We build die-sinking EDM machines for toolmakers who want to run them unattended overnight.
We need an electrode changer with 20 places that stands in the work bay and serves the machine's own head.

1. Quantity: 60 a year. It's a middle-priced option; cost matters, but not more than reliability.
2. Load: 8 kg at any place and 20 kg in all, which may hang on one side. Electrodes are up to 70 mm square and reach 300 mm below the holder.
3. Holders are 51 mm square, of the ITS 50 pattern. The head grips them from above at one handover point, and can pull level over 100 mm with up to 50 N. Supply four complete holders for small graphite electrodes on 10 mm round stems.
4. A waiting holder stands within 0.3 mm of its place, sideways to the pull, and hangs within 1° of upright.
5. The changer stands still against a 50 N side push at a holder, and moves on against the same drag.
6. Longest search: 25 s. After a power cut it finds its places again by itself.
7. If a holder fouls the head, nothing in the drive breaks and no place is lost. An emergency stop cuts the supply; the changer must then stop and stay.
8. Room: a circle of 750 mm with the largest electrodes on, 470 mm above the bay floor and 100 mm below it. Mass up to 60 kg.
9. Mounting: flat floor with a 160 mm cut-out; four M8 screws and two 8 mm dowels on a 174 mm circle.
10. Supply: 24 V DC, fused at 3.15 A. Our cabinet has a reversing drive with current limit, a brake output and free inputs.
11. Dielectric oil splashes and graphite dust; no oil may pass the floor.
12. Duty: 50,000 places moved a year, greased once a year at most. Grease points and sensors are reached from below, with the changer standing.
13. The maker has a general machine shop with sheet-metal work and welding, and suppliers for castings, mouldings, gears, heat treatment and plating.

# The design

**Twenty electrodes in a 750 mm circle**

The electrodes set the layout. In a straight row, 70 mm blocks with 14 mm between them need 20 x 84 = 1,680 mm. A chain loop of that length round 150 mm wheels is 754 mm long, or 824 mm with the electrodes. Neither fits. On a disc the places are 18° apart, and the inner corners of 70 mm blocks touch at a radius of 256 mm. I take 300 mm, which leaves 14 mm between them. The outer corners then sweep 674 mm.

The loads follow from that radius. 20 kg on one side tilts the column with 200 N x 0.3 m = 60 N m. The 50 N side push is 15 N m about the axis.

**The head fetches, the fork only holds**

A transfer arm would need its own swing, lift and gripper. The head can already pull level, so each place is a plain fork under the disc, open outward.

The fork is 30 x 8 mm. With 80 N at the spigot, its outer screw is 80 mm away: 6.4 N m on a section of (30 - 6) x 8²/6 = 256 mm³ gives 25 MPa. Strength would allow a softer metal, but holders slide on the prongs, so the fork is milled from 450 HB wear steel and nickel plated. Two M6 screws and two dowels fix it.

The spigot's neck is 15 mm wide in a 15.2 mm entry. Two ball plungers of 12 to 22 N press its rounded corners back into a vee seat. The contact slope is about 0.63, so the balls hold it with 15 to 28 N. The collar hangs on the prongs, and a ledge 0.2 mm under them limits the tilt to about 0.8°.

The spigot is 420 stainless, hardened from the balls' track up. Three holder plates are aluminium and one is brass. A 303 stainless shank clamps each plate and takes the electrode's stem.

**A stop that doesn't depend on the motor**

0.3 mm at 300 mm is 0.057°. With plain gears at 12:1, the gearhead's shaft would have to stop within 0.7°, which is less than the lash of an ordinary planetary gearhead. That means a servo, an encoder and a low-lash gearbox.

A two-pin Geneva drive avoids this. The driver stands 80 mm off the axis, with two 8 mm pins at a radius of 80 x sin 9° = 12.5 mm, and each half turn moves the 20-slot wheel by one place. Between moves both pins straddle one tooth, whose flanks are arcs about the driver's axis. For 13° of driver rotation the wheel stands locked, and a push on the disc can't turn the driver.

The play at a pin is 0.015 mm either way, and the needle bearings add about 0.014 mm. At the holder that is 0.029 x 300/80 = 0.11 mm.

The wheel is 450 HB steel and the pins are bought hardened dowels. The driver is case-hardened and ground.

**Torque, and a jam close to a station**

Payload, disc and forks have an inertia of about 1.8 + 0.6 + 0.3 = 2.7 kg m². At 30 rpm of the driver the wheel's peak acceleration is 1.7 rad/s², so a move needs about 4.6 N m at the disc. With seals and grease I estimate 1.2 N m at the gearhead. A 40 W motor with a 100:1 gearhead gives 0.106 x 100 x 0.73 = 7.7 N m there.

That is too much in a jam. A pin has 0.22 mm of side play in its slot, so against a jammed wheel it first presses with a lever of only 2.3 mm. Rated torque would then give 7.7 x 1.2/0.0023 = 4.0 kN on the pin. The pin works 33 mm above the lower needle cup and the upper one stands 17 mm above it, so the upper cup would see 4.0 x 33/17 = 7.8 kN, against a static rating of 6.2 kN.

So the pinion is gripped between two bronze washers under three disc springs, and slips at 3 to 3.6 N m. At the start of a move the pin then sees at most 1.9 kN, the upper cup 3.6 kN and the lower one 1.9 kN, against 2.6 kN.

The weakest point for driving is mid-stroke. 3 N m x 1.2 x 67.5/12.5 gives 19 N m at the disc, and about 16 N m after friction.

Spur gears of module 1 with 30, 47 and 36 teeth lead from the column's axis to the driver. They are hobbed in 42CrMo4.

**The motor goes inside the column**

Gearhead, motor and brake are 210 mm long, so they can't hang in 100 mm under the floor. Beside the column they would stand in the oil. They stand shaft down in a fixed hollow post.

The 52 mm motor and its lead need the post's 65 mm bore. That leads to bearings of 75 x 95 mm, a hub sleeve of 103 mm and a tube of 114.3 x 4 mm, whose bore clears the sleeve by 1.6 mm all round. The two ball bearings stand 90 mm apart, so the 60 N m puts 670 N on each. Ground spacers and a ring nut preload them.

**Disc, column and base at 60 a year**

The disc is 480 x 15 mm steel plate, laser-cut, ground, milled and nickel plated. Aluminium would save about 13.5 kg but bend three times as far, and the mass limit doesn't call for it. The column is a tube welded between two turned flanges; its pilots are finished after welding. A cast base would need a pattern and still the same machining, so it is turned and milled from C45.

**Oil above, plugs below**

Nothing electric turns with the disc. The motor lead drops inside the post to a plug in its foot. One inductive switch sees a flag on the driver. It counts places behind the slipping pinion and confirms the lock: it is on within 4° of mid-dwell, the brake needs an estimated 2° more, to be tested, and the lock reaches 6.5°. A second switch sees one screw head under the wheel and marks home. Plugs, switches and both grease nipples lie within the 160 mm cut-out.

A fluoroelastomer V-ring on the hub runs on a stainless cover ring under the column's skirt, and a gasket seals the base to the floor.

**Order of assembly and service**

The base takes the idler, then the driver with its bridge, then the post with the motor. The slip hub goes in from below and is set by one screw. The hub, complete with bearings and wheel, sinks over the post and the pins. The ring nut, switches, cover, V-ring, column, disc with forks, and holders follow.

Switches, grease and slip torque are served from below. A motor change means taking the column, hub and post off, which is the price of hiding it there.

**Check against the brief**

- 20 places, 8 kg and 20 kg: met; 25 MPa in the fork, which yields at about 1,200 MPa, and 670 N on a main bearing rated at over 10 kN.
- Electrode room: met; 14 mm between 70 mm blocks, 353 mm under the holder plate for 300 mm.
- Pull: 15 to 28 N from the balls, and friction under 8 kg comes on top, about 16 N: to be tested against the 50 N, with weaker plungers if it fails. Of the 100 mm, 24 + 35 = 59 mm frees a 70 mm block. The fork lies above the holder's feet and lugs, so the chuck must reach past it: its face needs a channel over 30 mm wide and 10.5 mm deep, in which the parts that centre on two of the lugs must pass through the fork's 12 mm slot, to be settled with the machine's builder before release and to be tested on the machine.
- Four holders: met. Their shanks suit small electrodes only.
- Position: 0.11 mm of play in the lock and 0.8° of tilt by calculation; errors of slots and forks add to them, so their sum is to be worked out and to be tested.
- 50 N standing: met, by the lock; 15/0.08 = 190 N on the pin gives the upper cup 0.37 kN of its 6.2 kN. Moving: not shown; 16 N m against 15 N m leaves almost nothing to accelerate a full load. A slower mid-stroke or a tighter slip hub, which loads the cups more, must be worked out first; then to be tested.
- Search: met. With a quarter of the speed over 60° of each half turn, a place takes 2.0 s and ten take 20 s of the 25 s. After a power cut, home is found within one turn, or 40 s; the buyer must say whether the limit covers that.
- Jam: missed, because a collision can overload the driver's lower needle cup. The count is kept, and at the start of a move the bearing loads are within rating by calculation. Just before the next station the pin's lever shrinks toward zero, so a jam there is to be tested. Below 2.3 x 1.9/2.6 = 1.7 mm the lower cup passes its rating, so the drive's current limit must drop for that last creep; how far is to be worked out, since the changer must still move against the 50 N drag. Even a lower limit doesn't surely spare the cup, because the lever runs on to zero and the drive must keep some torque. When it stands locked, the slip hub can't protect it from a head that runs sideways into a holder. The machine's control must therefore keep the head's sideways force at the changer below 2.6 kN x 80/300 = 0.69 kN, at which the lower cup reaches its rating; that may slow the head's approach, and how far is to be worked out with the machine's builder from the head's moving mass. Close to a station the holder can still push with 500 N or more, so the bay door must stay interlocked.
- Emergency stop: the spring-applied brake falls in; stopping distance to be tested. In mid-stroke the slip hub then holds 19 N m against the push's 15 N m, if the brake holds 0.03 N m at the motor: its supplier must confirm that.
- Room: met; 674 of 750 mm across, 421 of 470 mm high, nothing below the floor but the leads and their plugs.
- Mass: met, about 50 of 60 kg by estimate.
- Mounting: met; four M8 and two 8 mm holes on 2 x 87 = 174 mm.
- Supply: met; 62 W, or 2.6 of 3.15 A.
- Oil and dust: to be tested. Open holes in the foot flange drip onto the cover, outside the V-ring's lip.
- Greasing: planned every 100,000 places, or two years; grease life and wear to be tested.
- Service from below: met for grease points and sensors.
- Price: not costed; due before release.

The model that follows has neither the lower current limit before a station nor the limit on the head's force. Both hold up its release, because without them a collision can ruin the driver's bearings.

design.py (build123d, millimetres) builds the pieces and their assembly, and ends with product, the parts list, where each made piece names the folder of its shop programs. Its other words: bodies: what moves as one, the first standing still; joins: how the copies of a body hold; joints: a tree, each at 0 in the pose drawn; holds_by: the pair that keeps a setting, or hand, or load; flexible: thin and springy; couples: gears, screws, belts and cables; followers: pushed along until they touch; cables: drawn only; order: each copy with the way it comes from, and how far; show: about six seconds of the product at work; stands: false if it is held, hung or bolted down; mounted: what a wall, door or bench holds; comes_out: pulls right out; pushed: stays until it is moved on; part_of: the larger machine; carries: the load of its use; yearly: how many are made in a year; spec: the ratings, loads, sizes and flows of such a product; drives: what moves each axis; tools: tool points with their payload; tolerances: datums, sizes and fits that matter, by piece. Part 1 of 2:

FILE: design.py
"""Electrode changer of a die-sinking EDM machine: 20 forks on a disc, indexed by a two-pin Geneva drive in the foot of its column."""

import math

from build123d import *


stations = 20
station_pitch = 360 / stations
first_station = -108  # direction of station 1, which is the +X of every piece that turns with the disc
loaded = (1, 2, 4, 5)  # places that carry a holder, counted on from station 1
lead_in, small_lead_in = 0.5, 0.3
edge = 1
pilot_play = 0.03  # a pilot under its H7 bore
bearing_fit = 0.01  # a journal over its bearing's bore, k5, or a seat under its outside, M7
slide_fit = 0.01  # a ground journal under the bore of a ring that slides on, or under its needles
press_fit = 0.02  # a hole under the dowel or shaft that is pressed into it
clearance_hole = {2: 2.2, 4: 4.5, 5: 5.5, 6: 6.6, 8: 9, 10: 10.5}
counterbore = {5: 10, 8: 15}
countersink = {4: 9, 5: 11.3, 6: 13.5}

# Standard parts: bearings are bore, outside and width; dowels are diameter and length
main_bearing = (75, 95, 10)  # 61815
upper_bearing = (12, 16, 10)  # needle cup HK1210
lower_bearing = (8, 12, 8)  # closed needle cup BK0808
needle_oversize = 0.03  # the needles of a pressed-in cup stand so far over its nominal bore, F8
small_bearing = (10, 22, 6)  # 6900
thrust_washer = (8.1, 21, 1)  # AS0821
dowel_4, dowel_5, dowel_6, fork_dowel = (4, 16), (5, 12), (6, 16), (5, 20)
keys = {10: (3, 1.8, 1.4), 12: (4, 2.5, 1.8)}  # DIN 6885 by shaft: width, depth in the shaft, depth in the hub
motor_key_l, driver_key_l = 14, 6
end_washer = (5.3, 15, 2)  # DIN 7349 M5
thin_nut = {5: (8, 2.5), 8: (13, 4)}  # ISO 4035, across flats and height
plug_thread, plug_thread_l, plug_hexagon, plug_hexagon_h, plug_h = (8, 0.5), 7, 11, 3, 10.5  # M8 panel plug to IEC 61076-2-104
nipple_thread, nipple_thread_l, nipple_hexagon, nipple_h, nipple_bore = (6, 1), 5.5, 7, 3, 2  # flush grease nipple to DIN 3405

# Base ring: its pad stands on the machine's floor, over a cut-out of 160, and squeezes the gasket from 2.5 to 2
base_d, base_h, base_z = 215, 42, 2
gasket_d = 208
pad_d, gasket_bore, gasket_t = 196, 198, 2.5
base_bore, floor_t = 188, 9
floor_z = base_z + floor_t
mount_r, mount_angles = 87, range(45, 360, 90)  # four M8 from the machine's frame
mount_dowel_d, mount_dowel_angles = 8, (90, 270)  # H7; a round and a diamond dowel of that frame locate and clock the base
cap_d, cap_h, cap_wall, cap_floor = 35, 7, 2, 1.2  # an end cap shuts the hole through which the slip hub is fitted and set
well_d = 19  # the motor's plug and the home switch stand in wells that the post shuts
post_recess, knock_out_d = 2, 8
post_z = floor_z - post_recess
driver_bay_d, flag_bay_d, flag_bay_margin = 41, 45, 1

# Grease: the shut gear room is packed with 80 g of lithium EP grease NLGI 2, and topped up from below every 100,000 steps.
# One nipple feeds the mesh of idler and driver gear; the other feeds a pipe that ends under a slot of the index wheel at every station.
nipple_bay_d, nipple_bay_h = 12, 3.5
pipe_r, pipe_angle, pipe_gap = 73, first_station + 16.5 * station_pitch, 1
pipe_d, pipe_bore, pipe_foot_d, pipe_collar_d, pipe_collar_h = 6, 3, 10, 12, 4
pipe_fit, pipe_thread_l = 0.03, 7  # the pipe's foot over its hole, and the thread in that foot

# Cover ring and V-ring
cover_d, cover_bore, cover_t, cover_recess = 206, 163, 2, 1
cover_screw_r, cover_screw_angles, cover_thread_l = 98.5, [22.5 + 45 * k for k in range(8)], 8
cover_z = base_z + base_h - cover_recess
v_ring_d, v_ring_lip_d = 167, 172  # 10.5 high when free, 9 as fitted

# Gear train: pinion on the column's axis, idler and driver along +X
module, pressure_angle, backlash, gear_w = 1, 20, 0.08, 7
pinion_teeth, idler_teeth, driver_teeth = 30, 47, 36
idler_x = module * (pinion_teeth + idler_teeth) / 2
driver_x = idler_x + module * (idler_teeth + driver_teeth) / 2
mesh_x = driver_x - module * driver_teeth / 2
gear_z = post_z + thrust_washer[2]
pinion_w, pinion_bore, gear_bore = 8, 20, 10
idler_lip_d = 19
stud_collar_d, stud_foot_d, stud_foot_l, stud_seat_l = 13, 10.03, 6.5, 5.8  # pressed into a hole of 10 H7

# Slip hub: the pinion is gripped between two bronze washers, by a hub and a ring that are both keyed to the gearhead's shaft.
# The screw in the shaft's end sets the three disc springs to about 1500 N, at which the pinion slips in its grease at 3 to 3.6 N m.
shaft_d = 12
slip_d, slip_flange_t, slip_ring_t, slip_play, slip_gap = 26, 2.5, 4.5, 0.04, 0.5
friction_washer = (20.3, slip_d, 1)
spring_bore, spring_d, spring_t, spring_h, springs = 12.2, 25, 1.5, 1.85, 3  # DIN 2093 A 25: 2.05 high when free, 1.85 as fitted
slip_hub_z = gear_z - friction_washer[2] - slip_flange_t
slip_ring_z = gear_z + pinion_w + friction_washer[2]
slip_hub_h = slip_ring_z - slip_gap - slip_hub_z
spring_z = slip_ring_z + slip_ring_t
motor_collar_z = spring_z + springs * spring_h
motor_key_z = spring_z - slip_gap / 2 - motor_key_l / 2

# Geneva driver and its bridge
pin_d, pin_l = 8, 14
crank_r = driver_x * math.sin(math.radians(station_pitch / 2))
crank_t, crank_nose_r, crank_waist_r, crank_blend = 6.5, 7, 11, 3
flag_r, flag_w, flag_angle = 21.5, 3, 120  # in the middle of a dwell one of two flags points at the count switch
driver_tail_l, driver_root_r, end_play = 7.4, 0.5, 0.25
journal_oversize = needle_oversize - slide_fit  # each journal is ground to suit its own cup, gauged after pressing
driver_radii = (lower_bearing[0] + journal_oversize) / 2, (gear_bore + press_fit) / 2, (upper_bearing[0] + journal_oversize) / 2
bridge_z = gear_z + gear_w + end_play
bridge_nose_r, bridge_w, bridge_span, bridge_blend = 13, 11, 42, 6.5
bridge_dowel_y, bridge_screw_y = 25, 33
bridge_seat_d = upper_bearing[1] - 0.025  # R6, the seat of a needle cup in aluminium
bridge_h = bridge_z + upper_bearing[2] - floor_z
crank_z = floor_z + bridge_h + end_play

# Switch carrier: it goes into a window of the base's floor from below; its origin lies under the driver's axis, with +X along the count switch
switch_thread, switch_l, switch_gap, count_switch_z, switch_lead_d = (5, 0.5), 20, 0.8, 29.5, 3
carrier_w, carrier_ends, carrier_play, carrier_well_d = 18, (32, 52), 0.06, 16.2  # the well takes a socket for the plug's hexagon
carrier_screws, carrier_ear_r, carrier_flange_t, carrier_flange_play = (15, 65), 6, 3.5, 0.4
tower_back, tower_h = 34, 33.5
notch_x, notch_d = 24, 8  # lets the switch's tip through the floor
carrier_h = floor_z + plug_thread_l
count_switch_x = flag_r + switch_gap

# Index wheel
wheel_d, wheel_t, wheel_bore, wheel_pilot_h = 170, 7, 90, 2
slot_play, dwell_play, dwell_lead, slot_relief, tooth_land = 0.44, 0.03, 1.5, 0.5, 8
dwell_angle = 13  # of the driver, in which the wheel is locked to dwell_play
wheel_screw_r, wheel_screw_angles, wheel_dowel_angle = 55, range(30, 360, 60), 180
wheel_gap = 1  # outlasts the width tolerance and the play of both main bearings
wheel_z = crank_z + crank_t + wheel_gap

# Home switch: it is screwed up through the post's foot, and sees the head of a screw under the index wheel
home_r, home_angle, target_screw = 51, 270, (5, 6)
home_thread, home_l, home_thread_l, home_well_h = (8, 1), 29, 21, 6
target_angle = home_angle - first_station

# Gear motor: planetary gearhead, DC motor and brake in line, shaft down; its lead drops straight into a plug in the post's foot
motor_d, gearhead_l, motor_l, brake_l = 52, 80, 95, 35
motor_pilot_d, motor_pilot_h, motor_screw_r, motor_screw_angles = 32, 3, 20, range(45, 360, 90)
motor_collar_d, motor_collar_h, motor_shaft_l, shaft_thread_l = 15, 1, 21, 10
motor_z = motor_collar_z + motor_collar_h + motor_pilot_h
motor_top = motor_z + gearhead_l + motor_l + brake_l
socket_d, socket_h, socket_thread_l, lead_plug_d, lead_plug_l = 12, 12, 9, 20, 54  # M12 x 1 on the brake's end
motor_lead_d, motor_lead_r, lead_loop_r, tie_z = 4.4, 28.5, 20, 195
socket_y = motor_lead_r - 2 * lead_loop_r

# Post, hub and main bearings; the inner rings slide onto the post, and the ring nut clamps them
post_foot_d, post_foot_h, post_shoulder_d, post_waist_d, post_bore = 126, 17, 81, 74.4, 65
post_screw_r, post_screw_angles, post_dowel_angle = 47, range(60, 360, 60), 150
post_room_h, web_hole_d, window_d, window_h = 15, 29, 53, 12.5
post_flat, post_flat_angle = 59, flag_angle - 90  # clears the switch carrier
nut_pitch, nut_d, nut_h, nut_relief_d, nut_relief_w = 1.5, 88, 12, 72.6, 4
nut_thread_play = 0.05  # the post's thread is cut so much under its size, to 6g, so that the inner rings slide over it
spanner_hole_d, spanner_hole_depth, spanner_angles, nut_screw_z = 5, 3, range(45, 360, 90), 7.5
bearing_span = 90
spacer_l = bearing_span - main_bearing[2]
ring_clamp = 0.02  # the outer spacer is ground to suit, so much over its room: the index wheel's pilot clamps both outer rings
preload_step = 0.18  # the inner spacer is ground to suit, so much shorter: the ring nut preloads the bearings with 600 N
outer_spacer_l = spacer_l + ring_clamp
inner_spacer_l = outer_spacer_l - preload_step
inner_spacer, outer_spacer = (75.2, 81), (90, 94.8)
band_d, band_l = 89, 20  # keeps the inner spacer within 0.5 of the axis until the post enters it
hub_z = wheel_z + wheel_t
lower_bearing_z = hub_z + wheel_pilot_h
nut_z = lower_bearing_z + bearing_span + main_bearing[2]
post_h = nut_z + nut_h + edge - post_z
hub_flange_d, hub_flange_t, hub_sleeve_d, hub_lip_t = 160, 12, 103, 4
hub_pilot_d, hub_pilot_h, hub_pilot_play = 104, 12, 0.1
hub_face_d, hub_relief = 122, 1  # outside the face that bears the wheel, the hub clears the drive pins
hub_h = nut_z + hub_lip_t - hub_z

# Column: foot flange, tube and top flange, MAG welded
foot_d, foot_t, foot_gap = 215, 21, 1
foot_z = base_z + base_h + foot_gap
skirt_bore = 208
skirt_h = hub_z + hub_flange_t - foot_z
bead_d, bead_h = 126, 4
foot_screw_r, foot_hole_r, foot_angles = 72, 94, [22.5 + 45 * k for k in range(8)]
mark_hole_d = 8
foot_dowel_depth = 7
tube_d, tube_l = 114.3, 304
tube_wall, tube_play = 4, 0.6
tube_z = foot_z + foot_t
top_d, top_t, top_spigot_h, top_pilot_d, top_pilot_h = 185, 15, 3, 60, 4
top_z = tube_z + tube_l
top_dowel_depth = 9
rim_screw_l = 16

# Disc
disc_d, disc_t, disc_edge = 480, 15, 1.5
disc_z = top_z + top_t
disc_screw_r, disc_screw_angles, disc_screw_sink = 80, range(0, 360, 45), 9
disc_hole_r, disc_hole_angles, disc_hole_d, disc_centre_d = 127, range(0, 360, 90), 20, 12
disc_dowel_r, disc_dowel_angle = 47, 202.5
disc_recess = 5
fork_screw_r, fork_dowel_r = (195, 220), (205, 230)

# A number plate lies inside each fork's screws, on two grooved pins
tag_r, tag_l, tag_w, tag_t, tag_corner, tag_pin_y = 170, 25, 18, 1, 1, 9
tag_pin_d, tag_pin_head_d, tag_pin_head_h = 2, 3.6, 1.3
tag_pin_l, tag_hole_depth = 5, 5

# Fork: its origin lies under the spigot's axis, with +X outward
spigot_r = 300
fork_w, fork_t, fork_tip, fork_edge = 30, 8, 24, 0.5
fork_root, fork_screw_l = -117, 22
fork_z = disc_z - fork_t
slot_w, slot_end, entry_w, seat_corner, entry_chamfer = 12, -41, 15.2, 2.2, 1.5
tip_l, tip_bevel, tip_flare, tip_taper = 8, 2, 1, 1.5
plunger_x, plunger_d = 9.5, 4
plunger_l, ball_d, ball_stroke = 7, 2.5, 0.8

# Holder of the ITS 50 pattern, with its spigot, shank and electrode
plate_w, plate_t, plate_corner = 51, 12, 1.5
field_edge, field_edge_r = 0.7, 2  # the chamfer between foot and lug, and its run-out
stand_w, stand_h, stand_corner, prism_w, prism_groove_d, prism_groove_depth = 7, 9, 2, 10, 6, 4
plate_hole_pitch, plate_hole_d = 25, 5.5
spigot_thread, spigot_stud_l, spigot_relief_d, spigot_relief_w = (10, 1.5), 22, 7.7, 3
neck_l, neck_w, neck_corner, neck_h = 20, 15, 2.5, 19.5
neck_seat, neck_play = 1.5, 0.1  # the neck's end stands in a pocket of the plate, which centres and clocks it
collar_d, collar_t = 21, 2
ledge_d, ledge_t, groove_play = 24, 3, 0.2  # a ledge under each prong keeps the holder upright
ledge_top = neck_h - fork_t - groove_play
hard_from = ledge_top + 2  # hardened from here up: the neck under the plungers' balls, the collar and the knob
square_d, square_af, square_h, square_rim = 20, 15, 8, 1.5
body_d, body_from, body_to = 16, 34, 42
seal_bore, seal_cord, seal_z, seal_groove_w = 12.5, 2, 38.5, 2.6  # the O-ring that seals the spigot in the chuck
waist_d, waist_from, waist_to = 12.5, 45, 49.5
knob_d, knob_from, knob_to, knob_top_d, spigot_h = 15, 51.5, 53, 11, 55
nozzle_d, nozzle_depth = 6, 15
plate_top_z = disc_z - neck_h
shank_d, shank_l = 19, 40
shank_thread_l, stem_d, stem_l, stem_play, stem_screw_z = 13, 10, 13, 0.03, 7
shank_z = plate_top_z - plate_t - shank_l
block_w, block_h = 19, 14
point_d, point_from, point_l, point_tip_d = 9.5, 32.5, 51.5, 1.5
rod_d, rod_from, rod_l = 4, 45, 66.5

ON_FLOOR = (Align.CENTER, Align.CENTER, Align.MIN)
HANGING = (Align.CENTER, Align.CENTER, Align.MAX)


def polar(radius, angle):
    return radius * math.cos(math.radians(angle)), radius * math.sin(math.radians(angle))


def pressed(d):
    return d - press_fit


def seat_of(bearing):
    return bearing[1] - bearing_fit


def ring_of(radius, angles, z=0):
    return [(*polar(radius, angle), z) for angle in angles]


def chamfered(corners):
    """The points of an outline, in which a corner given as (u, v, size) is cut off by that size."""
    points = []
    for k, (u, v, *size) in enumerate(corners):
        if not size:
            points.append((u, v))
            continue
        for near in (corners[k - 1], corners[(k + 1) % len(corners)]):
            share = size[0] / math.dist((u, v), near[:2])
            points.append((u + (near[0] - u) * share, v + (near[1] - v) * share))
    return points


def section(*corners, plane=Plane.XZ):
    """A closed sketch; for a turned piece its corners are (radius, z) or (radius, z, chamfer)."""
    with BuildSketch(plane) as sketch:
        with BuildLine():
            Polyline(chamfered(corners), close=True)
        make_face()
    return sketch.sketch


def ring_section(bore, outside, height, size=lead_in):
    return section((bore / 2, 0, size), (outside / 2, 0, size), (outside / 2, height, size), (bore / 2, height, size))


def gear_sketch(teeth):
    """Involute teeth, the first one centred on +X."""
    pitch = module * teeth / 2
    base, root, tip = pitch * math.cos(math.radians(pressure_angle)), pitch - 1.25 * module, pitch + module

    def half_tooth(radius):
        roll, at_pitch = math.acos(min(base / radius, 1)), math.radians(pressure_angle)
        return math.degrees((math.pi * module - 2 * backlash) / (4 * pitch) + math.tan(at_pitch) - at_pitch - math.tan(roll) + roll)

    with BuildSketch() as sketch:
        with BuildLine():
            for k in range(teeth):
                middle = 360 * k / teeth
                rising, falling = ([polar(r, middle + side * half_tooth(r)) for r in (root, pitch, tip)] for side in (-1, 1))
                ThreePointArc(rising)
                ThreePointArc(rising[2], polar(tip, middle), falling[2])
                ThreePointArc(falling[::-1])
                ThreePointArc(falling[0], polar(root, middle + 180 / teeth), polar(root, middle + 360 / teeth - half_tooth(root)))
        make_face()
    return sketch.sketch


def index_gap():
    """One side of the wheel's slot along +X: both ends of its flank, three points of the dwell arc, and a point past the tooth's tip."""
    half, flank_y = station_pitch / 2, (pin_d + slot_play) / 2
    centre, dwell_r = polar(driver_x, half), crank_r - (pin_d + dwell_play) / 2
    dwell = [tuple(c + o for c, o in zip(centre, polar(dwell_r, half - 90 + turn))) for turn in (-dwell_angle / 2, 0, dwell_angle / 2)]
    tip = polar(wheel_d / 2, half - math.degrees(math.asin(tooth_land / wheel_d)))
    beyond = tuple(t + (t - s) / 4 for t, s in zip(tip, dwell[2]))
    return (driver_x - crank_r - slot_relief, flank_y), (dwell[0][0] - dwell_lead, flank_y), dwell, beyond


def crank_outline():
    """Where one side of the driver's lozenge leaves the waist and meets the nose round a pin."""
    angle = math.degrees(math.asin((crank_waist_r - crank_nose_r) / crank_r))
    nose = polar(crank_nose_r, angle)
    return polar(crank_waist_r, angle), (nose[0], nose[1] + crank_r)


def carrier_body(play=0):
    """The plan of the switch carrier's body; with play, of its window."""
    with BuildSketch() as plan:
        with Locations((sum(carrier_ends) / 2, 0)):
            SlotCenterToCenter(carrier_ends[1] - carrier_ends[0], carrier_w + play)
    return plan.sketch


def carrier_flange(play=0):
    """The plan of the switch carrier's flange, which tapers from the body to an ear at each end; with play, of its recess."""
    body_r, ear_r = (carrier_w + play) / 2, carrier_ear_r + play / 2
    ends = []
    for end, screw in zip(carrier_ends, carrier_screws):
        angle = math.degrees(math.acos((body_r - ear_r) / (screw - end)))
        on_body, on_ear = polar(body_r, angle), polar(ear_r, angle)
        ends.append([(end, body_r), (end + on_body[0], on_body[1]), (screw + on_ear[0], on_ear[1]), (screw + math.copysign(ear_r, screw - end), 0)])
    with BuildSketch() as plan:
        with BuildLine():
            Line(ends[0][0], ends[1][0])
            for way, (side, shoulder, ear, tip) in zip((-1, 1), ends):
                RadiusArc(side, shoulder, way * body_r)
                Line(shoulder, ear)
                RadiusArc(ear, tip, way * ear_r)
            mirror(about=Plane.XZ)
        make_face()
    return plan.sketch


def on_carrier(x):
    """Where a point of the switch carrier's middle line lies on the base."""
    along = polar(x, flag_angle)
    return driver_x + along[0], along[1]


def facing_down(points):
    return [Location(at, (180, 0, 0)) for at in points]


def fork_slot():
    """The +Y wall of a fork's slot, from the round end outward; its 45 degree ramp is the seat of the spigot's neck."""
    ramp = neck_l / 2 + neck_w / 2 - neck_corner * (2 - math.sqrt(2))
    return [(slot_end, slot_w / 2), (slot_w / 2 - ramp, slot_w / 2), (entry_w / 2 - ramp, entry_w / 2),
            (fork_tip - tip_l, entry_w / 2), (fork_tip, entry_w / 2 + tip_flare)]


def fork_side():
    """The +Y edge of a fork, from the root outward."""
    return [(fork_root, fork_w / 2 - edge), (fork_root + edge, fork_w / 2), (fork_tip - tip_l, fork_w / 2), (fork_tip, fork_w / 2 - tip_taper)]


def mirrored(points):
    return [(x, -y) for x, y in reversed(points)]


def both_sides(x, y):
    return [(x, y), (x, -y)]


# ---------------------------------------------------------------- the fixed base

def make_floor_gasket():
    with BuildPart() as gasket:
        with BuildSketch():
            Circle(gasket_d / 2)
            Circle(gasket_bore / 2, mode=Mode.SUBTRACT)
        extrude(amount=gasket_t)
    return gasket.part


def make_base_ring():
    seat, post_floor, pad = base_h - cover_recess, floor_t - post_recess, -base_z
    under_carrier = Plane(Pos(driver_x, 0, pad) * Rot(0, 0, flag_angle))
    with BuildPart() as base:
        revolve(section((cap_d / 2, pad, lead_in), (pad_d / 2, pad, lead_in), (pad_d / 2, 0), (base_d / 2, 0, edge), (base_d / 2, base_h, edge),
                        (cover_d / 2 + 0.2, base_h), (cover_d / 2 + 0.2, seat), (base_bore / 2, seat), (base_bore / 2, floor_t),
                        (post_foot_d / 2, floor_t, lead_in), (post_foot_d / 2, post_floor), (cap_d / 2, post_floor)), Axis.Z)
        # bay for the driver, undercut where its flags pass
        with Locations((driver_x, 0, post_floor)):
            Cylinder(driver_bay_d / 2, base_h, align=ON_FLOOR, mode=Mode.SUBTRACT)
        with Locations((driver_x, 0, crank_z + crank_t / 2 - base_z)):
            Cylinder(flag_bay_d / 2, crank_t + 2 * flag_bay_margin, mode=Mode.SUBTRACT)
        # seats of the driver's lower bearing and the idler stud
        with Locations((driver_x, 0, post_floor)):
            CounterBoreHole(knock_out_d / 2, seat_of(lower_bearing) / 2, lower_bearing[2])
            CounterSinkHole(knock_out_d / 2, lower_bearing[1] / 2 + lead_in, counter_sink_angle=90)
        with Locations((idler_x, 0, post_floor)):
            CounterSinkHole(small_bearing[0] / 2, small_bearing[0] / 2 + lead_in, counter_sink_angle=90)
        # dowel, screw and mounting holes in the floor
        with Locations(polar(post_screw_r, post_dowel_angle)):
            Hole(pressed(dowel_5[0]) / 2)
        with Locations(*both_sides(driver_x, bridge_dowel_y)):
            Hole(pressed(dowel_4[0]) / 2)
        with Locations(*both_sides(driver_x, bridge_screw_y)):
            Hole(5 / 2)
        with Locations(*ring_of(mount_r, mount_angles)):
            Hole(8 / 2)
        with Locations(*facing_down(ring_of(mount_r, mount_dowel_angles, pad))):
            CounterSinkHole(mount_dowel_d / 2, mount_dowel_d / 2 + lead_in, counter_sink_angle=90)
        with Locations(*facing_down(ring_of(post_screw_r, post_screw_angles, pad))):
            CounterSinkHole(clearance_hole[6] / 2, countersink[6] / 2, counter_sink_angle=90)
        with Locations(*ring_of(cover_screw_r, cover_screw_angles, seat)):
            Hole(4 / 2, cover_thread_l)
            Hole(3.3 / 2, cover_thread_l + 3)
        # wells of the motor's plug and the home switch
        with Locations((0, motor_lead_r), polar(home_r, home_angle)):
            Hole(well_d / 2)
        # sunk places of both grease nipples
        with Locations(*facing_down([(mesh_x, 0, pad)])):
            CounterBoreHole(nipple_thread[0] / 2, nipple_bay_d / 2, nipple_bay_h)
        with Locations(*facing_down(ring_of(pipe_r, [pipe_angle], pad))):
            CounterBoreHole(pipe_foot_d / 2, nipple_bay_d / 2, nipple_bay_h)
        # window, recess and screws of the switch carrier
        extrude(under_carrier * carrier_body(carrier_play), floor_z, dir=(0, 0, 1), mode=Mode.SUBTRACT)
        extrude(under_carrier * carrier_flange(carrier_flange_play), carrier_flange_t, dir=(0, 0, 1), mode=Mode.SUBTRACT)
        with Locations(on_carrier(notch_x)):
            Hole(notch_d / 2, floor_t)
        with Locations(*[on_carrier(x) for x in carrier_screws]):
            Hole(4 / 2, floor_t)
    return base.part


def make_switch_carrier():
    with BuildPart() as carrier:
        extrude(carrier_body(), tower_h)
        extrude(carrier_flange(), carrier_flange_t, dir=(0, 0, 1))
        # behind the tower that holds the switch, its lead bends down into the plug
        with Locations((tower_back, 0, carrier_h)):
            Box(carrier_screws[1], carrier_w, tower_h, align=(Align.MIN, Align.CENTER, Align.MIN), mode=Mode.SUBTRACT)
        with Locations(Plane.YZ), Locations((0, count_switch_z)):
            Hole(switch_thread[0] / 2)
        with Locations(*facing_down([(carrier_ends[1], 0, 0)])):
            CounterBoreHole(plug_thread[0] / 2, carrier_well_d / 2, floor_z)
        with Locations(*facing_down([(x, 0, 0) for x in carrier_screws])):
            CounterSinkHole(clearance_hole[4] / 2, countersink[4] / 2, counter_sink_angle=90)
    return carrier.part


def make_grease_pipe():
    """Its collar stands on the base's floor; the nipple is screwed into its foot."""
    foot, foot_r, top = nipple_bay_h - floor_z, (pipe_foot_d + pipe_fit) / 2, wheel_z - pipe_gap - floor_z
    thread_r, core_r, thread_end = nipple_thread[0] / 2, (nipple_thread[0] - nipple_thread[1]) / 2, foot + pipe_thread_l
    with BuildPart() as pipe:
        revolve(section((thread_r, foot), (foot_r, foot, lead_in), (foot_r, 0), (pipe_collar_d / 2, 0), (pipe_collar_d / 2, pipe_collar_h), (pipe_d / 2, pipe_collar_h),
                        (pipe_d / 2, top, lead_in), (pipe_bore / 2, top), (pipe_bore / 2, thread_end + 2), (core_r, thread_end + 2), (core_r, thread_end),
                        (thread_r, thread_end)), Axis.Z)
    return pipe.part


def make_cover_ring():
    with BuildPart() as cover:
        with BuildSketch():
            Circle(cover_d / 2)
            Circle(cover_bore / 2, mode=Mode.SUBTRACT)
            with Locations(*ring_of(cover_screw_r, cover_screw_angles)):
                Circle(clearance_hole[4] / 2, mode=Mode.SUBTRACT)
        extrude(amount=cover_t)
    return cover.part


def make_post():
    seat_r, thread_r, width = (main_bearing[0] - slide_fit) / 2, main_bearing[0] / 2, main_bearing[2]
    lower, upper, web = lower_bearing_z - post_z, lower_bearing_z + bearing_span - post_z, motor_z - post_z
    relief, pilot_floor = upper + width - edge, web - motor_pilot_h - lead_in
    with BuildPart() as post:
        revolve(section((cap_d / 2, 0), ((post_foot_d - pilot_play) / 2, 0, lead_in), ((post_foot_d - pilot_play) / 2, post_foot_h, lead_in),
                        (post_shoulder_d / 2, post_foot_h), (post_shoulder_d / 2, lower), (seat_r, lower), (seat_r, lower + width),
                        (post_waist_d / 2, lower + width + edge), (post_waist_d / 2, upper - edge), (seat_r, upper), (seat_r, relief),
                        (nut_relief_d / 2, relief), (nut_relief_d / 2, relief + nut_relief_w), (thread_r, relief + nut_relief_w), (thread_r, post_h, edge),
                        (post_bore / 2, post_h, lead_in), (post_bore / 2, web), (motor_pilot_d / 2, web, lead_in), (motor_pilot_d / 2, pilot_floor),
                        (web_hole_d / 2, pilot_floor), (web_hole_d / 2, post_room_h), (cap_d / 2, post_room_h)), Axis.Z)
        # window for the idler, and the flat beside the switch carrier
        with BuildSketch():
            with Locations((idler_x + post_foot_d / 2, 0)):
                SlotCenterToCenter(post_foot_d, window_d)
        extrude(amount=window_h, mode=Mode.SUBTRACT)
        with PolarLocations(post_flat, 1, post_flat_angle):
            Box(post_foot_d, post_foot_d, post_foot_h, align=(Align.MIN, Align.CENTER, Align.MIN), mode=Mode.SUBTRACT)
        # the motor's plug with the way of its lead, and the home switch
        with Locations(*facing_down([(0, motor_lead_r, 0)])):
            CounterBoreHole(plug_thread[0] / 2, well_d / 2, post_recess, post_recess + plug_thread_l + edge)
            Hole((plug_thread[0] - plug_thread[1]) / 2, web)
        with Locations(*facing_down(ring_of(home_r, [home_angle]))):
            CounterBoreHole(home_thread[0] / 2, well_d / 2, home_well_h)
        with Locations(*facing_down(ring_of(motor_screw_r, motor_screw_angles))):
            CounterBoreHole(clearance_hole[5] / 2, counterbore[5] / 2, post_room_h)
        with Locations(*ring_of(post_screw_r, post_screw_angles)):
            Hole(6 / 2)
        with Locations(polar(post_screw_r, post_dowel_angle)):
            Cylinder(dowel_5[0] / 2, dowel_5[1] / 2 + edge, align=ON_FLOOR, mode=Mode.SUBTRACT)
    return post.part


def make_inner_spacer():
    band_from = (inner_spacer_l - band_l) / 2
    with BuildPart() as spacer:
        revolve(ring_section(*inner_spacer, inner_spacer_l), Axis.Z)
        revolve(section((inner_spacer[1] / 2, band_from), (band_d / 2, band_from, edge), (band_d / 2, band_from + band_l, edge), (inner_spacer[1] / 2, band_from + band_l)), Axis.Z)
    return spacer.part


def make_ring_nut():
    with BuildPart() as nut:
        revolve(section((main_bearing[0] / 2, 0), (post_shoulder_d / 2, 0), (nut_d / 2, edge), (nut_d / 2, nut_h, lead_in), (main_bearing[0] / 2, nut_h)), Axis.Z)
        # four holes for a pin spanner, and the set screw that locks the nut
        rim = Pos(nut_d / 2, 0, nut_screw_z) * Rot(0, 90, 0)
        with Locations(*[Rot(0, 0, angle) * rim for angle in spanner_angles]):
            Hole(spanner_hole_d / 2, spanner_hole_depth)
        with Locations(rim):
            Hole(4 / 2, nut_h)
    return nut.part


# ---------------------------------------------------------------- gears and Geneva drive

def keyway_sketch(bore):
    width, _, depth = keys[bore]
    with BuildSketch() as sketch:
        Rectangle(bore / 2 + depth, width, align=(Align.MIN, Align.CENTER))
    return sketch.sketch


def key_seat_sketch(shaft, length, z):
    """The floor of a key's seat, on the +X side of a shaft."""
    width, depth, _ = keys[shaft]
    with BuildSketch(Plane.YZ.offset(shaft / 2 - depth)) as sketch:
        with Locations((0, z)):
            SlotOverall(length, width, rotation=90)
    return sketch.sketch


def make_pinion():
    with BuildPart() as pinion:
        extrude(gear_sketch(pinion_teeth), pinion_w)
        with Locations((0, 0, pinion_w)):
            CounterSinkHole(pinion_bore / 2, pinion_bore / 2 + lead_in, counter_sink_angle=90)
    return pinion.part


def make_slip_hub():
    barrel_r = (pinion_bore - slip_play) / 2
    with BuildPart() as hub:
        revolve(section((shaft_d / 2, 0), (slip_d / 2, 0), (slip_d / 2, slip_flange_t), (barrel_r, slip_flange_t), (barrel_r, slip_hub_h, small_lead_in),
                        (shaft_d / 2, slip_hub_h, lead_in)), Axis.Z)
        extrude(keyway_sketch(shaft_d), slip_hub_h, mode=Mode.SUBTRACT)
    return hub.part


def make_pressure_ring():
    with BuildPart() as ring:
        revolve(section((shaft_d / 2, 0), (slip_d / 2, 0), (slip_d / 2, slip_ring_t), (shaft_d / 2, slip_ring_t, lead_in)), Axis.Z)
        extrude(keyway_sketch(shaft_d), slip_ring_t, mode=Mode.SUBTRACT)
    return ring.part


def make_friction_washer():
    return make_washer(*friction_washer)


def make_idler():
    seat_r = seat_of(small_bearing) / 2
    with BuildPart() as idler:
        extrude(gear_sketch(idler_teeth), gear_w)
        revolve(section((0, 0), (seat_r + lead_in, 0), (seat_r, lead_in), (seat_r, small_bearing[2]),
                        (idler_lip_d / 2, small_bearing[2]), (idler_lip_d / 2, gear_w), (0, gear_w)), Axis.Z, mode=Mode.SUBTRACT)
    return idler.part


def make_idler_stud():
    """Stands on the floor of the post's recess."""
    collar, seat_r = gear_z - post_z, (small_bearing[0] + bearing_fit) / 2
    with BuildPart() as stud:
        revolve(section((0, -stud_foot_l), (stud_foot_d / 2, -stud_foot_l, lead_in), (stud_foot_d / 2, 0), (stud_collar_d / 2, 0), (stud_collar_d / 2, collar),
                        (seat_r, collar), (seat_r, collar + stud_seat_l, lead_in), (0, collar + stud_seat_l)), Axis.Z)
        Hole(5 / 2)
    return stud.part


def make_driver_gear():
    with BuildPart() as gear:
        extrude(gear_sketch(driver_teeth), gear_w)
        with Locations((0, 0, gear_w)):
            CounterSinkHole(gear_bore / 2, gear_bore / 2 + small_lead_in, counter_sink_angle=90)
        extrude(keyway_sketch(gear_bore), gear_w, mode=Mode.SUBTRACT)
    return gear.part


def make_driver():
    """Its origin is the shoulder on which it stands; the pins lie on the Y axis. The needles run on its hardened and ground journals."""
    tail_r, seat_r, journal_r = driver_radii
    crank = crank_z - gear_z
    waist, nose = crank_outline()
    with BuildPart() as driver:
        revolve(section((0, -driver_tail_l), (tail_r, -driver_tail_l, lead_in), (tail_r, 0), (seat_r, 0, small_lead_in), (seat_r, gear_w),
                        (journal_r, gear_w, small_lead_in), (journal_r, crank), (0, crank)), Axis.Z)
        # the crank, with a flag for each dwell
        with BuildSketch(Plane.XY.offset(crank)) as plan:
            with Locations(*both_sides(0, crank_r)):
                Circle(crank_nose_r)
            flags = Rectangle(2 * flag_r, flag_w, rotation=flag_angle)
            fillet([v for v in plan.vertices() if flags.distance_to(v) < 0.01 and crank_r < math.hypot(v.X, v.Y) < flag_r], crank_blend)
            Circle(crank_waist_r)
            with PolarLocations(0, 2):
                Polygon(waist, nose, (-nose[0], nose[1]), (-waist[0], waist[1]), align=None)
            fillet([v for v in plan.vertices() if flags.distance_to(v) < 0.01 and math.hypot(v.X, v.Y) < crank_r + crank_blend], crank_blend)
            with Locations(*both_sides(0, crank_r)):
                Circle(pressed(pin_d) / 2, mode=Mode.SUBTRACT)
        extrude(amount=crank_t)
        fillet(driver.edges().filter_by(GeomType.CIRCLE).sort_by_distance((0, 0, crank))[0], driver_root_r)
        extrude(key_seat_sketch(gear_bore, driver_key_l, gear_w / 2), gear_bore / 2, mode=Mode.SUBTRACT)
    return driver.part


def make_bridge():
    """Stands on the base's floor, with its origin on the driver's axis; its needle cup is pressed in flush."""
    deck = bridge_z - floor_z
    with BuildPart() as bridge:
        with BuildSketch() as plan:
            Circle(bridge_nose_r)
            SlotCenterToCenter(2 * bridge_screw_y, bridge_w, rotation=90)
            fillet([v for v in plan.vertices() if abs(abs(v.X) - bridge_w / 2) < 0.01 and abs(v.Y) < bridge_nose_r], bridge_blend)
        extrude(amount=bridge_h)
        # room for the gear between the legs
        Box(bridge_span, bridge_span, deck, align=ON_FLOOR, mode=Mode.SUBTRACT)
        with Locations(*facing_down([(0, 0, deck)])):
            CounterSinkHole(bridge_seat_d / 2, upper_bearing[1] / 2 + lead_in, counter_sink_angle=90)
        with Locations(*both_sides(0, bridge_screw_y)):
            Hole(clearance_hole[5] / 2)
        with Locations(*facing_down([(*at, 0) for at in both_sides(0, bridge_dowel_y)])):
            CounterSinkHole(dowel_4[0] / 2, dowel_4[0] / 2 + lead_in, counter_sink_angle=90)
    return bridge.part


def make_index_wheel():
    bottom, flank_end, dwell, beyond = index_gap()
    with BuildPart() as wheel:
        revolve(section((wheel_bore / 2, 0), (wheel_d / 2, 0, lead_in), (wheel_d / 2, wheel_t), ((main_bearing[1] - pilot_play) / 2, wheel_t),
                        ((main_bearing[1] - pilot_play) / 2, wheel_t + wheel_pilot_h, lead_in), (wheel_bore / 2, wheel_t + wheel_pilot_h)), Axis.Z)
        # a slot for each station; between two slots both pins rest on the dwell arcs and lock the wheel
        with BuildPart(mode=Mode.PRIVATE) as gap:
            with BuildSketch():
                with BuildLine():
                    Line(beyond, dwell[2])
                    ThreePointArc(dwell[::-1])
                    Polyline(dwell[0], flank_end, bottom)
                    mirror(about=Plane.XZ)
                    ThreePointArc(bottom, (bottom[0] - bottom[1], 0), *mirrored([bottom]))
                    Line(beyond, *mirrored([beyond]))
                plan = make_face()
            extrude(amount=wheel_t, dir=(0, 0, 1))
            # its lower edge leads the wheel in over the pins
            loft([offset(plan, lead_in, kind=Kind.INTERSECTION, mode=Mode.PRIVATE), Pos(0, 0, lead_in) * plan], ruled=True)
        with PolarLocations(0, stations, station_pitch / 2):
            add(gap.part, mode=Mode.SUBTRACT)
        with Locations(*facing_down(ring_of(wheel_screw_r, wheel_screw_angles))):
            CounterSinkHole(clearance_hole[5] / 2, countersink[5] / 2, counter_sink_angle=90)
        with Locations(polar(home_r, target_angle)):
            Hole(target_screw[0] / 2)
        with Locations(polar(wheel_screw_r, wheel_dowel_angle)):
            Hole(dowel_5[0] / 2)
    return wheel.part


# ---------------------------------------------------------------- what turns with the disc

def make_hub():
    pilot_r, pilot_top, lip = (hub_pilot_d - hub_pilot_play) / 2, hub_flange_t + hub_pilot_h, hub_h - hub_lip_t
    with BuildPart() as hub:
        revolve(section((main_bearing[1] / 2, 0, lead_in), (hub_face_d / 2, 0), (hub_face_d / 2 + hub_relief, hub_relief), (hub_flange_d / 2, hub_relief, lead_in),
                        (hub_flange_d / 2, hub_flange_t, edge), (pilot_r, hub_flange_t), (pilot_r, pilot_top), (hub_sleeve_d / 2, pilot_top + edge),
                        (hub_sleeve_d / 2, hub_h, edge), (outer_spacer[0] / 2, hub_h), (outer_spacer[0] / 2, lip), (main_bearing[1] / 2, lip)), Axis.Z)
        with Locations(*ring_of(foot_screw_r, foot_angles)):
            Hole(8 / 2)
        with Locations((foot_screw_r, 0)):
            Hole(pressed(dowel_6[0]) / 2)
        with Locations(*ring_of(wheel_screw_r, wheel_screw_angles)):
            Hole(5 / 2)
        with Locations(polar(wheel_screw_r, wheel_dowel_angle)):
            Hole(pressed(dowel_5[0]) / 2)
    return hub.part


def make_outer_spacer():
    with BuildPart() as spacer:
        revolve(ring_section(*outer_spacer, outer_spacer_l), Axis.Z)
    return spacer.part


def make_foot_flange():
    socket_r = (tube_d + tube_play) / 2
    with BuildPart() as flange:
        # the collar round the tube's socket is dressed with the weld into one fillet
        revolve(section((skirt_bore / 2, 0), (foot_d / 2, 0, lead_in), (foot_d / 2, foot_t, edge), (bead_d / 2, foot_t), (socket_r + edge, foot_t + bead_h),
                        (socket_r, foot_t + bead_h), (socket_r, foot_t), (hub_pilot_d / 2, foot_t), (hub_pilot_d / 2, skirt_h, edge), (skirt_bore / 2, skirt_h)), Axis.Z)
        with Locations(*ring_of(foot_screw_r, foot_angles)):
            Hole(clearance_hole[8] / 2)
        # eight M8 holes for lifting eyes, and a plain hole that marks station 1
        with Locations(*ring_of(foot_hole_r, foot_angles)):
            Hole(8 / 2)
        with Locations((foot_hole_r, 0)):
            Hole(mark_hole_d / 2)
        with Locations((foot_screw_r, 0, skirt_h)):
            Cylinder(dowel_6[0] / 2, foot_dowel_depth, align=ON_FLOOR, mode=Mode.SUBTRACT)
    return flange.part


def make_column_tube():
    with BuildPart() as tube:
        with BuildSketch():
            Circle(tube_d / 2)
            Circle(tube_d / 2 - tube_wall, mode=Mode.SUBTRACT)
        extrude(amount=tube_l)
    return tube.part


def make_top_flange():
    spigot_radius, pilot_r = (tube_d - tube_play) / 2 - tube_wall, (top_pilot_d - pilot_play) / 2
    with BuildPart() as flange:
        revolve(section((0, -top_spigot_h), (spigot_radius, -top_spigot_h, edge), (spigot_radius, 0), (top_d / 2, 0, edge), (top_d / 2, top_t, edge),
                        (pilot_r, top_t), (pilot_r, top_t + top_pilot_h, edge), (0, top_t + top_pilot_h)), Axis.Z)
        with Locations(*ring_of(disc_screw_r, disc_screw_angles)):
            Hole(8 / 2)
        with Locations((*polar(disc_dowel_r, disc_dowel_angle), top_t)):
            Hole(pressed(dowel_6[0]) / 2, top_dowel_depth)
    return flange.part


def make_disc():
    with BuildPart() as disc:
        revolve(section((disc_centre_d / 2, disc_recess), (top_pilot_d / 2, disc_recess), (top_pilot_d / 2, 0, lead_in), (disc_d / 2, 0, edge),
                        (disc_d / 2, disc_t, disc_edge), (disc_centre_d / 2, disc_t)), Axis.Z)
        with Locations((0, 0, disc_t)):
            with Locations(*ring_of(disc_screw_r, disc_screw_angles)):
                CounterBoreHole(clearance_hole[8] / 2, counterbore[8] / 2, disc_screw_sink)
            with Locations(*ring_of(disc_hole_r, disc_hole_angles)):
                Hole(disc_hole_d / 2)
            with Locations(polar(disc_dowel_r, disc_dowel_angle)):
                Hole(dowel_6[0] / 2)
            with PolarLocations(0, stations):
                with Locations(*[(r, 0) for r in fork_screw_r]):
                    Hole(clearance_hole[6] / 2)
                with Locations(*[(r, 0) for r in fork_dowel_r]):
                    Hole(fork_dowel[0] / 2)
                with Locations(*both_sides(tag_r, tag_pin_y)):
                    Hole(tag_pin_d / 2, tag_hole_depth)
    return disc.part


def make_number_plate():
    with BuildPart() as tag:
        with BuildSketch():
            RectangleRounded(tag_w, tag_l, tag_corner)
            with Locations(*both_sides(0, tag_pin_y)):
                Circle(clearance_hole[tag_pin_d] / 2, mode=Mode.SUBTRACT)
        extrude(amount=tag_t)
    return tag.part


def make_fork():
    side, wall = fork_side(), fork_slot()
    mouth_r = entry_w / 2 + entry_chamfer
    with BuildPart() as fork:
        with BuildSketch() as plan:
            with BuildLine():
                Polyline(*wall, *side[::-1], *mirrored(wall + side[::-1]))
                ThreePointArc((slot_end, -slot_w / 2), (slot_end - slot_w / 2, 0), wall[0])
            make_face()
            fillet([v for v in plan.vertices() if abs(v.X - wall[2][0]) < 0.01], seat_corner)
        extrude(amount=fork_t)
        # tips bevelled above and below
        for face, inward in ((0, tip_bevel), (fork_t, -tip_bevel)):
            extrude(section((fork_tip - tip_l, face), (fork_tip, face), (fork_tip, face + inward)), fork_w, both=True, mode=Mode.SUBTRACT)
        # both upper edges are broken
        for y, inward in ((fork_w / 2, -fork_edge), (-fork_w / 2, fork_edge)):
            extrude(section((y, fork_t - fork_edge), (y, fork_t), (y + inward, fork_t), plane=Plane.YZ), -fork_root, both=True, mode=Mode.SUBTRACT)
        # a countersink over the seat runs out along the entry
        with Locations((0, 0, fork_t)):
            Cone(0, mouth_r, mouth_r, align=HANGING, mode=Mode.SUBTRACT)
        extrude(section((-mouth_r, fork_t), (0, fork_t - mouth_r), (mouth_r, fork_t), plane=Plane.YZ), fork_tip, dir=(1, 0, 0), mode=Mode.SUBTRACT)
        with Locations(*[(r - spigot_r, 0) for r in fork_screw_r]):
            Hole(6 / 2)
        with Locations(*[(r - spigot_r, 0) for r in fork_dowel_r]):
            Hole(pressed(fork_dowel[0]) / 2)
        with Locations(Plane.XZ), Locations((plunger_x, fork_t / 2)):
            Hole(plunger_d / 2)
    return fork.part


# ---------------------------------------------------------------- holders

def field_chamfer():
    """The ends of the line along which the chamfer runs, beside the plate's +X edge from lug to foot."""
    x = plate_w / 2 + field_edge_r - field_edge
    return (x, prism_w / 2 + field_edge_r), (x, plate_w / 2 - stand_w - field_edge_r)


def make_holder_plate():
    stand_at, top = (plate_w - stand_w) / 2, plate_t + stand_h
    with BuildPart() as plate:
        Box(plate_w, plate_w, plate_t, align=ON_FLOOR)
        # four feet that bear on the chuck
        with BuildSketch(Plane.XY.offset(plate_t)) as feet:
            with GridLocations(2 * stand_at, 2 * stand_at, 2, 2):
                Rectangle(stand_w, stand_w)
            fillet(feet.vertices().sort_by_distance((0, 0))[:4], stand_corner)
        extrude(amount=stand_h)
        chamfer([e for e in plate.edges().filter_by(Axis.Z) if min(abs(e.center().X), abs(e.center().Y)) > plate_w / 2 - 0.01], plate_corner)
        chamfer(plate.edges().group_by(Axis.Z)[-1] + plate.edges().group_by(Axis.Z)[0], lead_in)
        # four notched lugs that centre it there
        with BuildSketch(Plane.YZ, mode=Mode.PRIVATE) as lug:
            Polygon(*chamfered([(-prism_w / 2, plate_t), (prism_w / 2, plate_t), (prism_w / 2, top, edge), (-prism_w / 2, top, edge)]), align=None)
            with Locations((0, top)):
                SlotOverall(2 * prism_groove_depth, prism_groove_d, rotation=90, mode=Mode.SUBTRACT)
        one_lug = extrude(lug.sketch, stand_w / 2, both=True, mode=Mode.PRIVATE)
        with PolarLocations(stand_at, 4):
            add(one_lug)
        # the top's edge is chamfered between each foot and lug
        start, end = field_chamfer()
        with BuildPart(mode=Mode.PRIVATE) as chamfers:
            with Locations((*start, plate_t), (*end, plate_t)):
                Cone(0, field_edge_r, field_edge_r, align=HANGING)
            extrude(section((start[0] - field_edge_r, plate_t), (start[0], plate_t - field_edge_r), (start[0] + field_edge_r, plate_t), plane=Plane.XZ.offset(-start[1])),
                    end[1] - start[1], dir=(0, 1, 0))
            mirror(about=Plane.XZ)
        with PolarLocations(0, 4):
            add(chamfers.part, mode=Mode.SUBTRACT)
        with BuildSketch(Plane.XY.offset(plate_t)):
            RectangleRounded(neck_l + neck_play, neck_w + neck_play, neck_corner)
        extrude(amount=-neck_seat, mode=Mode.SUBTRACT)
        Hole(clearance_hole[spigot_thread[0]] / 2)
        with GridLocations(plate_hole_pitch, plate_hole_pitch, 2, 2):
            Hole(plate_hole_d / 2)
    return plate.part


def spigot_head():
    """The turned outline of the spigot from its collar up."""
    square_from = neck_h + collar_t
    return [(collar_d / 2, neck_h), (collar_d / 2, square_from - lead_in), (square_d / 2, square_from), (square_d / 2, square_from + square_h + square_rim),
            (body_d / 2, body_from), (body_d / 2, body_to), (waist_d / 2, waist_from), (waist_d / 2, waist_to), (knob_d / 2, knob_from),
            (knob_d / 2, knob_to), (knob_top_d / 2, spigot_h)]


def make_spigot():
    """Its origin lies in the top of the holder plate."""
    stud_r, relief = spigot_thread[0] / 2, -neck_seat - spigot_relief_w
    with BuildPart() as spigot:
        revolve(section((0, neck_h), *spigot_head(), (0, spigot_h)), Axis.Z)
        with BuildSketch(Plane.XY.offset(-neck_seat)):
            RectangleRounded(neck_l, neck_w, neck_corner)
        extrude(amount=neck_seat + neck_h)
        # the prongs run between the collar and these two ledges
        with BuildSketch(Plane.XY.offset(ledge_top)):
            Circle(ledge_d / 2)
            Rectangle(neck_l, ledge_d, mode=Mode.INTERSECT)
        extrude(amount=-ledge_t)
        with BuildSketch(Plane.XY.offset(seal_z)):
            Circle(collar_d / 2)
            Circle(seal_bore / 2, mode=Mode.SUBTRACT)
        extrude(amount=seal_groove_w / 2, both=True, mode=Mode.SUBTRACT)
        revolve(section((0, -spigot_stud_l), (stud_r, -spigot_stud_l, edge), (stud_r, relief), (spigot_relief_d / 2, relief),
                        (spigot_relief_d / 2, -neck_seat), (0, -neck_seat)), Axis.Z)
        # spanner square
        with BuildSketch(Plane.XY.offset(neck_h + collar_t)):
            Circle(collar_d / 2)
            Rectangle(square_af, square_af, mode=Mode.SUBTRACT)
        extrude(amount=square_h, mode=Mode.SUBTRACT)
        with Locations((0, 0, spigot_h)):
            CounterSinkHole(nozzle_d / 2, nozzle_d / 2 + lead_in, nozzle_depth, counter_sink_angle=90)
    return spigot.part


def make_shank():
    core_r, thread_r = (spigot_thread[0] - spigot_thread[1]) / 2, spigot_thread[0] / 2
    with BuildPart() as shank:
        revolve(section((stem_d / 2, 0, lead_in), (shank_d / 2, 0, lead_in), (shank_d / 2, shank_l, lead_in), (thread_r, shank_l), (thread_r, shank_l - shank_thread_l),
                        (core_r, shank_l - shank_thread_l), (core_r, stem_l + edge), (stem_d / 2, stem_l + edge)), Axis.Z)
        with Locations(Plane.YZ.offset(-shank_d / 2)), Locations((0, stem_screw_z)):
            Cylinder(4 / 2, shank_d, mode=Mode.SUBTRACT)  # set screw on the side toward the column
    return shank.part


def point_outline():
    return [(point_d / 2, -block_h), (point_d / 2, -point_from), (point_tip_d / 2, -point_l)]


def rod_outline():
    return [(point_d / 2, -block_h), (point_d / 2, -point_from), (rod_d / 2, -rod_from), (rod_d / 2, -rod_l)]


def electrode(outline):
    """A square block with a stem above and the working shape below; its origin is the block's top."""
    stem_r = (stem_d - stem_play) / 2
    with BuildPart() as part:
        Box(block_w, block_w, block_h, align=HANGING)
        revolve(section((0, 0), (stem_r, 0), (stem_r, stem_l, lead_in), (0, stem_l)), Axis.Z)
        revolve(section((0, -block_h), *outline, (0, outline[-1][1])), Axis.Z)
    return part.part


def make_point_electrode():
    return electrode(point_outline())


def make_rod_electrode():
    return electrode(rod_outline())


# ---------------------------------------------------------------- bought parts

def socket_sketch(across, z):
    with BuildSketch(Plane.XY.offset(z)) as sketch:
        RegularPolygon(across / 2, 6, major_radius=False)
    return sketch.sketch


def make_cap_screw(d, length):
    """ISO 4762."""
    head_d, key = {5: (8.5, 4), 6: (10, 5), 8: (13, 6)}[d]
    with BuildPart() as screw:
        revolve(section((0, -length), (d / 2, -length, 0.6), (d / 2, 0), (head_d / 2, 0), (head_d / 2, d, d / 10), (0, d)), Axis.Z)
        extrude(socket_sketch(key, d), -0.55 * d, mode=Mode.SUBTRACT)
    return screw.part


def make_button_screw(d, length):
    """ISO 7380."""
    head_d, head_h, key = {4: (7.6, 2.2, 2.5), 5: (9.5, 2.75, 3)}[d]
    with BuildPart() as screw:
        revolve(section((0, -length), (d / 2, -length, lead_in), (d / 2, 0), (head_d / 2, 0), (head_d / 2, 0.15 * head_h), (0.45 * head_d, 0.4 * head_h),
                        (0.2 * head_d, head_h), (0, head_h)), Axis.Z)
        extrude(socket_sketch(key, head_h), -0.6 * head_h, mode=Mode.SUBTRACT)
    return screw.part

def make_countersunk_screw(d, length):
    """ISO 10642."""
    with BuildPart() as screw:
        revolve(section((0, -length), (d / 2, -length, 0.6), (d / 2, -0.62 * d), (1.12 * d, 0), (0, 0)), Axis.Z)
        extrude(socket_sketch({4: 2.5, 5: 3, 6: 4}[d], 0), -0.44 * d, mode=Mode.SUBTRACT)
    return screw.part


def make_set_screw(d, length):
    """ISO 4026."""
    with BuildPart() as screw:
        revolve(section((0, -length), (d / 2, -length, lead_in), (d / 2, 0), (0, 0)), Axis.Z)
        extrude(socket_sketch(d / 2, 0), -0.4 * length, mode=Mode.SUBTRACT)
    return screw.part


def make_thin_nut(d):
    with BuildPart() as nut:
        extrude(socket_sketch(thin_nut[d][0], 0), thin_nut[d][1])
        Hole(d / 2)
    return nut.part


def make_washer(bore, outside, thickness):
    with BuildPart() as washer:
        Cylinder(outside / 2, thickness, align=ON_FLOOR)
        Hole(bore / 2)
    return washer.part


def make_dowel(d, length):
    with BuildPart() as dowel:
        Cylinder(d / 2, length, align=ON_FLOOR)
        chamfer(dowel.edges().filter_by(GeomType.CIRCLE), d / 10)
    return dowel.part


def make_key(shaft, length):
    """DIN 6885 A, lying along Z in its seat; its origin is on the shaft's axis."""
    with BuildPart() as key:
        extrude(key_seat_sketch(shaft, length, 0), keys[shaft][0])
    return key.part


def make_disc_spring():
    """As fitted, standing on its outer edge."""
    rise = spring_h - spring_t
    with BuildPart() as spring:
        revolve(section((spring_bore / 2, rise), (spring_d / 2 - edge, 0), (spring_d / 2, 0), (spring_d / 2, spring_t), (spring_bore / 2 + edge, spring_h),
                        (spring_bore / 2, spring_h)), Axis.Z)
    return spring.part


def make_needle_cup(bore, outside, width, closed=False):
    with BuildPart() as cup:
        revolve(ring_section(bore + needle_oversize, outside, width, 0.3), Axis.Z)
        if closed:
            Cylinder(bore / 2 + lead_in, 0.8, align=ON_FLOOR)
    return cup.part


def make_end_cap():
    with BuildPart() as cap:
        revolve(section((0, 0), (cap_d / 2, 0), (cap_d / 2, cap_h, lead_in), (cap_d / 2 - cap_wall, cap_h), (cap_d / 2 - cap_wall, cap_floor), (0, cap_floor)), Axis.Z)
    return cap.part


def make_grease_nipple():
    """Its hexagon stands on z = 0, with the funnel on top."""
    with BuildPart() as nipple:
        Cylinder(nipple_thread[0] / 2, nipple_thread_l, align=HANGING)
        extrude(socket_sketch(nipple_hexagon, 0), nipple_h)
        with Locations((0, 0, nipple_h)):
            CounterSinkHole(nipple_bore / 2, nipple_hexagon / 2 - edge, counter_sink_angle=90)
    return nipple.part


def make_grooved_pin():
    """ISO 8746, with a round head."""
    head_r = tag_pin_head_d / 2
    with BuildPart() as pin:
        with BuildSketch(Plane.XZ):
            with BuildLine():
                Polyline((0, tag_pin_head_h), *chamfered([(0, -tag_pin_l), (tag_pin_d / 2, -tag_pin_l, 0.3), (tag_pin_d / 2, 0), (head_r, 0)]))
                TangentArc((0, tag_pin_head_h), (head_r, 0), tangent=(1, 0))
            make_face()
        revolve(axis=Axis.Z)
    return pin.part


def make_o_ring():
    with BuildPart() as ring:
        Torus((seal_bore + seal_cord) / 2, seal_cord / 2)
    return ring.part


def inner_ring_d(bore, outside):
    return bore + 0.32 * (outside - bore)


def make_inner_ring(bore, outside, width):
    with BuildPart() as ring:
        revolve(section((bore / 2, 0, 0.3), (inner_ring_d(bore, outside) / 2, 0), (inner_ring_d(bore, outside) / 2, width), (bore / 2, width, 0.3)), Axis.Z)
    return ring.part


def make_outer_ring(bore, outside, width):
    """The outer ring with its two seals, which lie a little below its faces."""
    lip_r, land_r, sunk = inner_ring_d(bore, outside) / 2 + 0.1, outside / 2 - 0.14 * (outside - bore), 0.3
    with BuildPart() as ring:
        revolve(section((lip_r, sunk), (land_r, sunk), (land_r, 0), (outside / 2, 0, sunk), (outside / 2, width, sunk), (land_r, width), (land_r, width - sunk),
                        (lip_r, width - sunk)), Axis.Z)
    return ring.part


def make_v_ring():
    """Its lip is pressed 0.2 onto the cover ring."""
    height = hub_z + hub_flange_t - cover_z - cover_t
    with BuildPart() as ring:
        revolve(section((hub_flange_d / 2, 3), (hub_flange_d / 2 + 1, 3), (v_ring_lip_d / 2 - 0.8, -0.2), (v_ring_lip_d / 2, 0.4), (hub_flange_d / 2 + 2, 3.8),
                        (v_ring_d / 2, 4.2), (v_ring_d / 2, height), (hub_flange_d / 2, height)), Axis.Z)
    return ring.part


def make_gearhead():
    with BuildPart() as case:
        revolve(section((0, -motor_pilot_h), (motor_pilot_d / 2, -motor_pilot_h, lead_in), (motor_pilot_d / 2, 0), (motor_d / 2, 0, lead_in),
                        (motor_d / 2, gearhead_l, edge), (0, gearhead_l)), Axis.Z)
        with Locations((0, 0, -motor_pilot_h)):
            Cylinder(motor_collar_d / 2 + 0.05, motor_shaft_l, align=ON_FLOOR, mode=Mode.SUBTRACT)
        with Locations(*ring_of(motor_screw_r, motor_screw_angles)):
            Cylinder(5 / 2, 10, align=ON_FLOOR, mode=Mode.SUBTRACT)
    return case.part


def make_motor_shaft():
    """The gearhead's output; its origin is the collar that the disc springs bear on."""
    inside = motor_collar_h + motor_shaft_l - 0.05
    with BuildPart() as shaft:
        revolve(section((0, -motor_shaft_l), (shaft_d / 2, -motor_shaft_l, lead_in), (shaft_d / 2, 0), (motor_collar_d / 2, 0), (motor_collar_d / 2, inside), (0, inside)), Axis.Z)
        extrude(key_seat_sketch(shaft_d, motor_key_l, motor_key_z - motor_collar_z), shaft_d / 2, mode=Mode.SUBTRACT)
        with Locations((0, 0, -motor_shaft_l)):
            Cylinder(4 / 2, shaft_thread_l, align=ON_FLOOR, mode=Mode.SUBTRACT)
    return shaft.part


def make_motor():
    with BuildPart() as can:
        Cylinder(motor_d / 2, motor_l, align=ON_FLOOR)
        chamfer(can.edges().filter_by(GeomType.CIRCLE), edge)
    return can.part


def make_brake():
    """It carries the connector of motor and brake."""
    with BuildPart() as can:
        Cylinder(motor_d / 2, brake_l, align=ON_FLOOR)
        chamfer(can.edges().filter_by(GeomType.CIRCLE), edge)
        with Locations((0, socket_y, brake_l)):
            Cylinder(socket_d / 2, socket_h, align=ON_FLOOR)
    return can.part


def make_lead_plug():
    """Coupling nut, body and cable gland of the motor lead's plug."""
    body_r, gland_r, gland = lead_plug_d / 2, lead_plug_d / 2 - 2, lead_plug_l - 12
    with BuildPart() as plug:
        revolve(section((socket_d / 2, 0), (body_r, 0, edge), (body_r, gland, edge), (gland_r, gland), (gland_r, lead_plug_l, edge), (0, lead_plug_l),
                        (0, socket_thread_l), (socket_d / 2, socket_thread_l)), Axis.Z)
    return plug.part


def make_cable_tie():
    with BuildPart() as tie:
        with BuildSketch():
            with BuildLine():
                CenterArc((0, 0), motor_d / 2 + edge, 0, 360)
                CenterArc((0, motor_lead_r), motor_lead_d / 2 + edge + 0.2, 0, 360)
            make_hull()
            Circle(motor_d / 2, mode=Mode.SUBTRACT)
            with Locations((0, motor_lead_r - edge)):
                SlotCenterToCenter(2 * edge, motor_lead_d + 0.4, rotation=90, mode=Mode.SUBTRACT)
        extrude(amount=4.5)
    return tie.part


def make_switch():
    """A threaded inductive switch with its sensing face at the origin, looking along +Z."""
    with BuildPart() as switch:
        Cylinder(switch_thread[0] / 2, switch_l, align=HANGING)
        chamfer(switch.edges().filter_by(GeomType.CIRCLE), 0.3)
    return switch.part


def contacts_sketch(pins, z):
    """The keyed hollow of an M8 connector, round its pins."""
    with BuildSketch(Plane.XY.offset(z)) as sketch:
        Circle(3)
        with PolarLocations(1.6, pins):
            Circle(0.5, mode=Mode.SUBTRACT)
        with PolarLocations(3, 1, 180 / pins):
            Circle(0.7, mode=Mode.SUBTRACT)
    return sketch.sketch
